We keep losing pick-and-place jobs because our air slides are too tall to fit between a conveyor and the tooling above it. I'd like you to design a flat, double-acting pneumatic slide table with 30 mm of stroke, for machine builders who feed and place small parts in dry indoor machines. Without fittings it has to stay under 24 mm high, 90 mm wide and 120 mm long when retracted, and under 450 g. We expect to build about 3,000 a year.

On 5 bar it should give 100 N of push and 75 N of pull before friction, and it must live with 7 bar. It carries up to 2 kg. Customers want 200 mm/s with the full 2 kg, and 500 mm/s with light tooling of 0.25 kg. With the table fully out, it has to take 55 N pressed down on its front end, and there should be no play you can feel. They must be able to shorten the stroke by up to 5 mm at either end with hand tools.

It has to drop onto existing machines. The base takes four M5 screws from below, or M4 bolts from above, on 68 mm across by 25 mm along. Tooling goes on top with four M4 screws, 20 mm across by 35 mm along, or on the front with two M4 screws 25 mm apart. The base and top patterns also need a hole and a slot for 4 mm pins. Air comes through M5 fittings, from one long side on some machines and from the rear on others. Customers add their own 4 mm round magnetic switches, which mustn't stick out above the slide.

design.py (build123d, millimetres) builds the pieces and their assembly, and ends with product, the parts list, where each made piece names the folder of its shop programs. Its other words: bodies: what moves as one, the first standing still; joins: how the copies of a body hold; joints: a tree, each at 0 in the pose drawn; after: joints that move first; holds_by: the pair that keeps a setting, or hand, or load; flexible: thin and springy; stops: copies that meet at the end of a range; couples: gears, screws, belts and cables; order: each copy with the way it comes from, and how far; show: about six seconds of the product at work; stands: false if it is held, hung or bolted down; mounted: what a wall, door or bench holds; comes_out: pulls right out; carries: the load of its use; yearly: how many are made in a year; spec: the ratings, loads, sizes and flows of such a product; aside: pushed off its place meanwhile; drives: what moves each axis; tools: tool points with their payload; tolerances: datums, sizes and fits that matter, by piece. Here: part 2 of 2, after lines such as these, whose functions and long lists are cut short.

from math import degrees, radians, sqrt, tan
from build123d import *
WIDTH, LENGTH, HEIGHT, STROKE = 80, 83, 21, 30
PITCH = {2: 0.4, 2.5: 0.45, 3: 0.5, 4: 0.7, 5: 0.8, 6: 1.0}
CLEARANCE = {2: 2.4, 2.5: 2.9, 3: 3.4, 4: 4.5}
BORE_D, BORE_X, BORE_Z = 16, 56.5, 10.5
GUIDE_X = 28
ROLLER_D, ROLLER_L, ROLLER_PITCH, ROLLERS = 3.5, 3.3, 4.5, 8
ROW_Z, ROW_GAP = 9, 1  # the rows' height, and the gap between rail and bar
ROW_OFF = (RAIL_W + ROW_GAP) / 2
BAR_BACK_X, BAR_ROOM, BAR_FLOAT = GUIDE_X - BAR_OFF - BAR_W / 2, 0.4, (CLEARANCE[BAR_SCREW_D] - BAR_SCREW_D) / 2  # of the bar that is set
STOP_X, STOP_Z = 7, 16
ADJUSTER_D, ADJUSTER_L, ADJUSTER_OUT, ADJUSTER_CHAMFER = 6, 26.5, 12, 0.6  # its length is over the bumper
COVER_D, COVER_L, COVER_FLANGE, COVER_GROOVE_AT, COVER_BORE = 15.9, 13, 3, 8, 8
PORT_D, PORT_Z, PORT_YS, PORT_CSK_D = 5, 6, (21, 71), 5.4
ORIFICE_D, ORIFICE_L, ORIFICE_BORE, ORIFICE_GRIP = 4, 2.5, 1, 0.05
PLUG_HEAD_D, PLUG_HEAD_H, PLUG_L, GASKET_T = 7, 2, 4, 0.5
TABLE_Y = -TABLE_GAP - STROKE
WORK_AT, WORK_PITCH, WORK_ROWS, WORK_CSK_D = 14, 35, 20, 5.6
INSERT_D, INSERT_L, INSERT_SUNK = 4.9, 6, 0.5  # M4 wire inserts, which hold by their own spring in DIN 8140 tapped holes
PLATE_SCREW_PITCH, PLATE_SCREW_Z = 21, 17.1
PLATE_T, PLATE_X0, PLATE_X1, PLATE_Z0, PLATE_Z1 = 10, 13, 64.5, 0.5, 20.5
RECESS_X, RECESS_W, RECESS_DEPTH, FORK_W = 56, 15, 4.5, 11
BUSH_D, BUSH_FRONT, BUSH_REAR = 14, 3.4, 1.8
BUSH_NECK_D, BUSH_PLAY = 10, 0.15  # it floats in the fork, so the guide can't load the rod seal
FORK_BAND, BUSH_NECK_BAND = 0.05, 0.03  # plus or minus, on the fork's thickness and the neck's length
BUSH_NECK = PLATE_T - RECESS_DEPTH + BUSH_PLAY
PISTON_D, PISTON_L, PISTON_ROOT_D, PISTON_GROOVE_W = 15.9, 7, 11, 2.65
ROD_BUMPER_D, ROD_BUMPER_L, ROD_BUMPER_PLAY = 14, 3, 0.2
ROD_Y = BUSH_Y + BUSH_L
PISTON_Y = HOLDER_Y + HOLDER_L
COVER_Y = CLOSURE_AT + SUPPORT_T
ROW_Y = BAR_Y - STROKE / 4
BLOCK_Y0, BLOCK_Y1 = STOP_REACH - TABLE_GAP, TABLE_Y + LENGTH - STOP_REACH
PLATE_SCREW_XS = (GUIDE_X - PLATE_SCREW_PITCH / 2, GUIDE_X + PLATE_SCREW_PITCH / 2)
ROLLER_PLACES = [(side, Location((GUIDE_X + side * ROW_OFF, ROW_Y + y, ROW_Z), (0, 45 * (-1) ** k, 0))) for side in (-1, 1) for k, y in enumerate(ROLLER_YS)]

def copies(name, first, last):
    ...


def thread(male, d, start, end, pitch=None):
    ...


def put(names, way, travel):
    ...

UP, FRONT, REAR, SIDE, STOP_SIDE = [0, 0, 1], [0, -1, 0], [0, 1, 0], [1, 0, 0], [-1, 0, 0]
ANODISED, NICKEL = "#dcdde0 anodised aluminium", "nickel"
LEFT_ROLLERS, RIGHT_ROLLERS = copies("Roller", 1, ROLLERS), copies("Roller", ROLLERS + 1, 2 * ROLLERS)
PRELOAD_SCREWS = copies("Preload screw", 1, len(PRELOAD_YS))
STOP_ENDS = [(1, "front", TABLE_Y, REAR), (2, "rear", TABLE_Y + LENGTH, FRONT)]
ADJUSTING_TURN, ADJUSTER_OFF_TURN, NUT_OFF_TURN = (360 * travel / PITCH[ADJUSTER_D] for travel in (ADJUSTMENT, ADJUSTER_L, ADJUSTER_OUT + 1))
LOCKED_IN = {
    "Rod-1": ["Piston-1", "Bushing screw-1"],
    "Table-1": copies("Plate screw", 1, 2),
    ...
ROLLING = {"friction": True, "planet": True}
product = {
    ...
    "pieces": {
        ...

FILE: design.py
        "Piston seal": {"bought": "pneumatic piston seal 16 x 11 x 2, NBR", "material": "rubber NBR", "finish": "black rubber", "grams": 0.25},
        "Rod seal": {"bought": "U-ring rod seal 8 x 12 x 3, NBR", "material": "rubber NBR", "finish": "black rubber", "grams": 0.2},
        "O-ring": {"bought": "ORING 13.5x1.5", "material": "rubber NBR"},
        "Retaining ring": {"bought": "DIN 472 internal circlip 17 x 1", "material": "spring steel", "finish": "blackened steel", "grams": 0.7, "flexible": True},
        "Passage ball": {"bought": "BALL 4"},
        "Port plug": {"bought": "M5 blanking plug with hexagon socket", "material": "brass", "finish": NICKEL, "grams": 1.2,
                      "threads": [thread(True, PORT_D, [0, 0, 0], [0, 0, -PLUG_L])]},
        "Plug gasket": {"bought": "M5 sealing washer 5 x 7 x 0.5, nylon", "material": "PA6", "finish": "white plastic", "grams": 0.01},
        "Thread insert": {"bought": "DIN 8140 wire thread insert M4 x 6", "material": "stainless steel 304", "finish": "stainless steel", "grams": 0.2,
                          "threads": [thread(True, INSERT_D, [0, 0, INSERT_L], [0, 0, 0], PITCH[4]), thread(False, 4, [0, 0, INSERT_L], [0, 0, 0])]},
        "Guide screw": {"bought": "ISO4762 M2.5x10"},
        "Preload screw": {"bought": "ISO4026 M3x8"},
        "Plate screw": {"bought": "ISO4762 M3x12", "finish": NICKEL},
        "Tongue screw": {"bought": "ISO4762 M3x10", "finish": NICKEL},
        "Rail screw": {"bought": "ISO4762 M4x8", "finish": NICKEL},
        "Bushing screw": {"bought": "ISO10642 M4x16", "finish": NICKEL},
        "Stopper screw": {"bought": "ISO7045 M2x4"},
    },
    "bodies": {
        "body": ["Body-1"],
        # Rod, piston and bushing aren't rigid with the table: they float in the fork, by 0.15 along the rod and 0.5 across it
        "table": ["Table-1", "Rail-1", "End plate-1", *copies("Rail stopper", 1, 2), *copies("Stopper screw", 5, 8), *copies("Thread insert", 1, 4),
                  *copies("Rail screw", 1, 2), *copies("Plate screw", 1, 2), "Tongue screw-1",
                  "Rod-1", "Rod bumper-1", "Magnet holder-1", "Magnet-1", "Piston-1", "Piston seal-1", "Floating bushing-1", "Bushing screw-1"],
        **{f"{end} adjuster": [f"Adjuster-{k}", f"Adjuster bumper-{k}"] for k, end, y, inward in STOP_ENDS},
        **{f"{end} nut": [f"Lock nut-{k}"] for k, end, y, inward in STOP_ENDS},
        "left row": ["Roller spacer-1"],
        "right row": ["Roller spacer-2"],
        **{f"roller {k}": [f"Roller-{k}"] for k in range(1, 2 * ROLLERS + 1)},
    },
    "joins": [
        *[[orifice, "Body-1", "press"] for orifice in copies("Orifice", 1, 4)],
        ["Passage ball-1", "Body-1", "press"],
        *[[f"Adjuster bumper-{k}", f"Adjuster-{k}", "press"] for k in (1, 2)],
        ["Retaining ring-1", "Body-1", "snap"],
        ["Retaining ring-2", "Body-1", "snap"],
        # Threads hold these; the glue is a medium thread locker, which a key undoes, and which also seals the piston's thread
        *[[screwed, into, "glue"] for into, names in LOCKED_IN.items() for screwed in names],
    ],
    "joints": [
        {"name": "slide", "type": "slide", "on": "body", "moves": "table", "at": [GUIDE_X, ROW_Y, ROW_Z], "axis": FRONT, "range": [-STROKE, 0]},
        # Set by hand: with the table clear of the stop and the nut backed off, an adjuster screws in or out; the nut then jams it.
        # The slide's range is that of this setting; each adjuster can take up to 5 off it
        *[{"name": f"{end} stop setting", "type": "screw", "on": "table", "moves": f"{end} adjuster", "at": [STOP_X, y, STOP_Z], "axis": inward,
           "pitch": PITCH[ADJUSTER_D], "range": [-ADJUSTER_OFF_TURN, ADJUSTING_TURN], "comes_out": True,
           "after": {"slide": -STROKE / 2, f"{end} locking": -ADJUSTING_TURN},
           "holds_by": [f"Lock nut-{k}", "Table-1"]} for k, end, y, inward in STOP_ENDS],
        *[{"name": f"{end} locking", "type": "screw", "on": f"{end} adjuster", "moves": f"{end} nut", "at": [STOP_X, y, STOP_Z], "axis": inward,
           "pitch": PITCH[ADJUSTER_D], "range": [-NUT_OFF_TURN, 0], "comes_out": True} for k, end, y, inward in STOP_ENDS],
        {"name": "left rollers", "type": "slide", "on": "body", "moves": "left row", "at": [GUIDE_X - ROW_OFF, ROW_Y, ROW_Z], "axis": FRONT, "range": [-STROKE / 2, 0]},
        {"name": "right rollers", "type": "slide", "on": "body", "moves": "right row", "at": [GUIDE_X + ROW_OFF, ROW_Y, ROW_Z], "axis": FRONT, "range": [-STROKE / 2, 0]},
        *[{"name": f"spin {k}", "type": "hinge", "on": "left row" if side < 0 else "right row", "moves": f"roller {k}", "at": list(place.position),
           "axis": list(Plane(place).z_dir)} for k, (side, place) in enumerate(ROLLER_PLACES, 1)],
    ],
    # Each roller rolls between its bar and the rail, and so carries its spacer along at half the table's travel.
    "couples": [
        {"follows": "left rollers", "drive": "slide", "ratio": 0.5, "between": [LEFT_ROLLERS[ROLLERS // 2], "Rail-1"], **ROLLING},
        {"follows": "right rollers", "drive": "slide", "ratio": 0.5, "between": [RIGHT_ROLLERS[ROLLERS // 2], "Rail-1"], **ROLLING},
        *[{"follows": f"spin {k}", "drive": "slide", "ratio": side * degrees(1 / ROLLER_D), "between": [f"Roller-{k}", "Guide bar-1" if side < 0 else "Guide bar-2"], **ROLLING}
          for k, (side, place) in enumerate(ROLLER_PLACES, 1)],
    ],
    "stops": [
        {"joint": "slide", "at": -STROKE, "between": ["Adjuster bumper-1", "Body-1"]},
        {"joint": "slide", "at": 0, "between": ["Adjuster bumper-2", "Body-1"]},
    ],
    # Air alone drives it, from an outside 5/2 valve; it has no electric part, and nothing holds the table once the air is off.
    # The ratings are the push of 201 mm2 at 0.5 and 0.7 MPa; the rod side, of 151 mm2, pulls with 76 and 106 N
    "drives": [{"joint": "slide", "by": ["Body-1", "Piston-1"], "rated": 101, "peak": 141, "speed": 500, "brake": False}],
    # Load and speed are separate limits, tied by the stops' 0.11 J at 1.4 times the mean speed: the meter-out controls are set to
    # 225 mm/s for 2 kg, 310 for 1 kg, and the full 500 for 0.28 kg or less
    "tools": [{"on": "Table-1", "at": [GUIDE_X, TABLE_Y + WORK_AT + WORK_PITCH / 2, HEIGHT], "payload_kg": 2}],
    "order": [
        {"put": ["Body-1"]},
        put(copies("Orifice", 1, 2), SIDE, 15),
        put(copies("Orifice", 3, 4), REAR, 15),
        put("Passage ball-1", FRONT, 10),
        {"group": "head", "steps": [{"put": ["Head cap-1"]}, put("O-ring-2", FRONT, 12)]},
        put("@head", REAR, 20),
        put("Retaining ring-2", REAR, 10),
        put(copies("Plug gasket", 1, 2), REAR, 10),
        put(copies("Port plug", 1, 2), REAR, 10),
        {"group": "piston rod", "steps": [
            {"put": ["Rod-1"]}, put("Rod bumper-1", REAR, 22), put("Magnet holder-1", REAR, 20), put("Magnet-1", REAR, 20),
            put("Piston-1", REAR, 15), put("Piston seal-1", REAR, 12)]},
        put("@piston rod", FRONT, 45),
        {"group": "gland", "steps": [{"put": ["Rod cover-1"]}, put("Rod seal-1", FRONT, 8), put("O-ring-1", REAR, 8)]},
        put("@gland", FRONT, 55),
        put("Seal support-1", FRONT, 40),
        put("Retaining ring-1", FRONT, 40),
        # One bar is pressed to its shoulder and screwed tight; the other stays loose, and back by the play of its screws
        put("Guide bar-2", UP, 20),
        put(copies("Guide screw", 4, 6), UP, 20),
        put("Guide bar-1", UP, 20),
        put(copies("Guide screw", 1, 3), UP, 20),
        # One hand holds the rail between the bars, while the other slides in the filled and greased spacers, with play and no load
        {"group": "right cage", "steps": [{"put": ["Roller spacer-2"]}, put(RIGHT_ROLLERS, SIDE, 10)]},
        {"group": "left cage", "steps": [{"put": ["Roller spacer-1"]}, put(LEFT_ROLLERS, STOP_SIDE, 10)]},
        put("Rail-1", UP, 20),
        put("@right cage", FRONT, 60),
        {**put("@left cage", FRONT, 60), "aside": {"Guide bar-1": [-BAR_FLOAT, 0, 0]}},
        # Each set screw is tightened with the rollers opposite it; then the loose bar's screws are tightened
        put(PRELOAD_SCREWS, STOP_SIDE, 20),
        put(["Bar stopper-1", "Bar stopper-2", "Rail stopper-1"], UP, 15),
        put(["Bar stopper-3", "Bar stopper-4", "Rail stopper-2"], UP, 15),
        put(["Stopper screw-1", "Stopper screw-2", "Stopper screw-5", "Stopper screw-6"], FRONT, 10),
        put(["Stopper screw-3", "Stopper screw-4", "Stopper screw-7", "Stopper screw-8"], REAR, 40),
        {"group": "table top", "steps": [{"put": ["Table-1"]}, put(copies("Thread insert", 1, 4), UP, 12)]},
        put("@table top", UP, 20),
        put(copies("Rail screw", 1, 2), UP, 20),
        put("End plate-1", FRONT, 20),
        put(copies("Plate screw", 1, 2), FRONT, 20),
        put("Tongue screw-1", UP, 20),
        put("Floating bushing-1", SIDE, 20),
        put("Bushing screw-1", FRONT, 25),
        {"group": "front stop", "steps": [{"put": ["Adjuster-1"]}, put("Adjuster bumper-1", REAR, 6)]},
        put("@front stop", FRONT, 25),
        {"group": "rear stop", "steps": [{"put": ["Adjuster-2"]}, put("Adjuster bumper-2", FRONT, 6)]},
        put("@rear stop", REAR, 50),
        put("Lock nut-1", FRONT, 20),
        put("Lock nut-2", REAR, 40),
    ],
    "show": [
        {"move": {"slide": -STROKE}, "seconds": 1.5},
        {"move": {"slide": 0}, "seconds": 1.5},
        {"move": {"slide": -STROKE}, "seconds": 1.5},
        {"move": {"slide": 0}, "seconds": 1.5},
    ],
    "tolerances": {
        "End plate": {"general": "ISO 2768-mK", "datums": [[GUIDE_X, 0, PLATE_SCREW_Z], *[[x + CLEARANCE[3] / 2, -PLATE_T / 4, PLATE_SCREW_Z] for x in PLATE_SCREW_XS]],
                      "features": [{"at": [BORE_X, RECESS_DEPTH - PLATE_T, BORE_Z + (FORK_W + RECESS_W) / 4], "place": FORK_BAND}]},
        "Floating bushing": {"general": "ISO 2768-mK", "datums": [[(BUSH_D + BUSH_NECK_D) / 4, 0, BUSH_FRONT]],
                             "features": [{"at": [(BUSH_D + BUSH_NECK_D) / 4, 0, BUSH_FRONT + BUSH_NECK], "place": BUSH_NECK_BAND}]},
    },
    "stands": False,
    "mounted": ["Body-1"],
    "carries": [{"on": ["Table-1"], "newtons": 20}],
    "spec": {
        "grams": 360,
        "size": [WIDTH, None, HEIGHT],
        "mates": [["Body-1", "M5"], ["Thread insert-1", "M4"], ["End plate-1", "M4"]],
        "loads": [
            {"in": "Body-1", "bar": 7},
            {"on": "Table-1", "newtons": 20, "way": [0, 0, -1], "at": [GUIDE_X, TABLE_Y + WORK_AT, HEIGHT]},
            {"on": "End plate-1", "newtons": 55, "way": [0, 0, -1], "at": [GUIDE_X, TABLE_Y - PLATE_T, PLATE_Z1]},
            {"on": "Floating bushing-1", "newtons": 141, "way": FRONT, "at": [BORE_X, ROD_Y, BORE_Z]},
            {"on": "Body-1", "newtons": 800, "way": FRONT, "at": [STOP_X, BLOCK_Y1, STOP_Z]},  # half as much again as the stop's blow at the rated 0.11 J
        ],
        "work": [{"drive": "slide", "by": "fluid", "out": "slide", "travel": STROKE, "newtons": 76, "rated": 101}],
        "flows": [
            {"of": "air", "bar": 7, "in": [WIDTH - 1, PORT_YS[1], PORT_Z], "out": [BORE_X, PISTON_Y + PISTON_L + 3, BORE_Z], "bore": ORIFICE_BORE},
            {"of": "air", "bar": 7, "in": [WIDTH - 1, PORT_YS[0], PORT_Z], "out": [BORE_X, COVER_Y + COVER_L + 2, BORE_Z + (BORE_D + ROD_BUMPER_D) / 4], "bore": ORIFICE_BORE},
        ],
    },
}
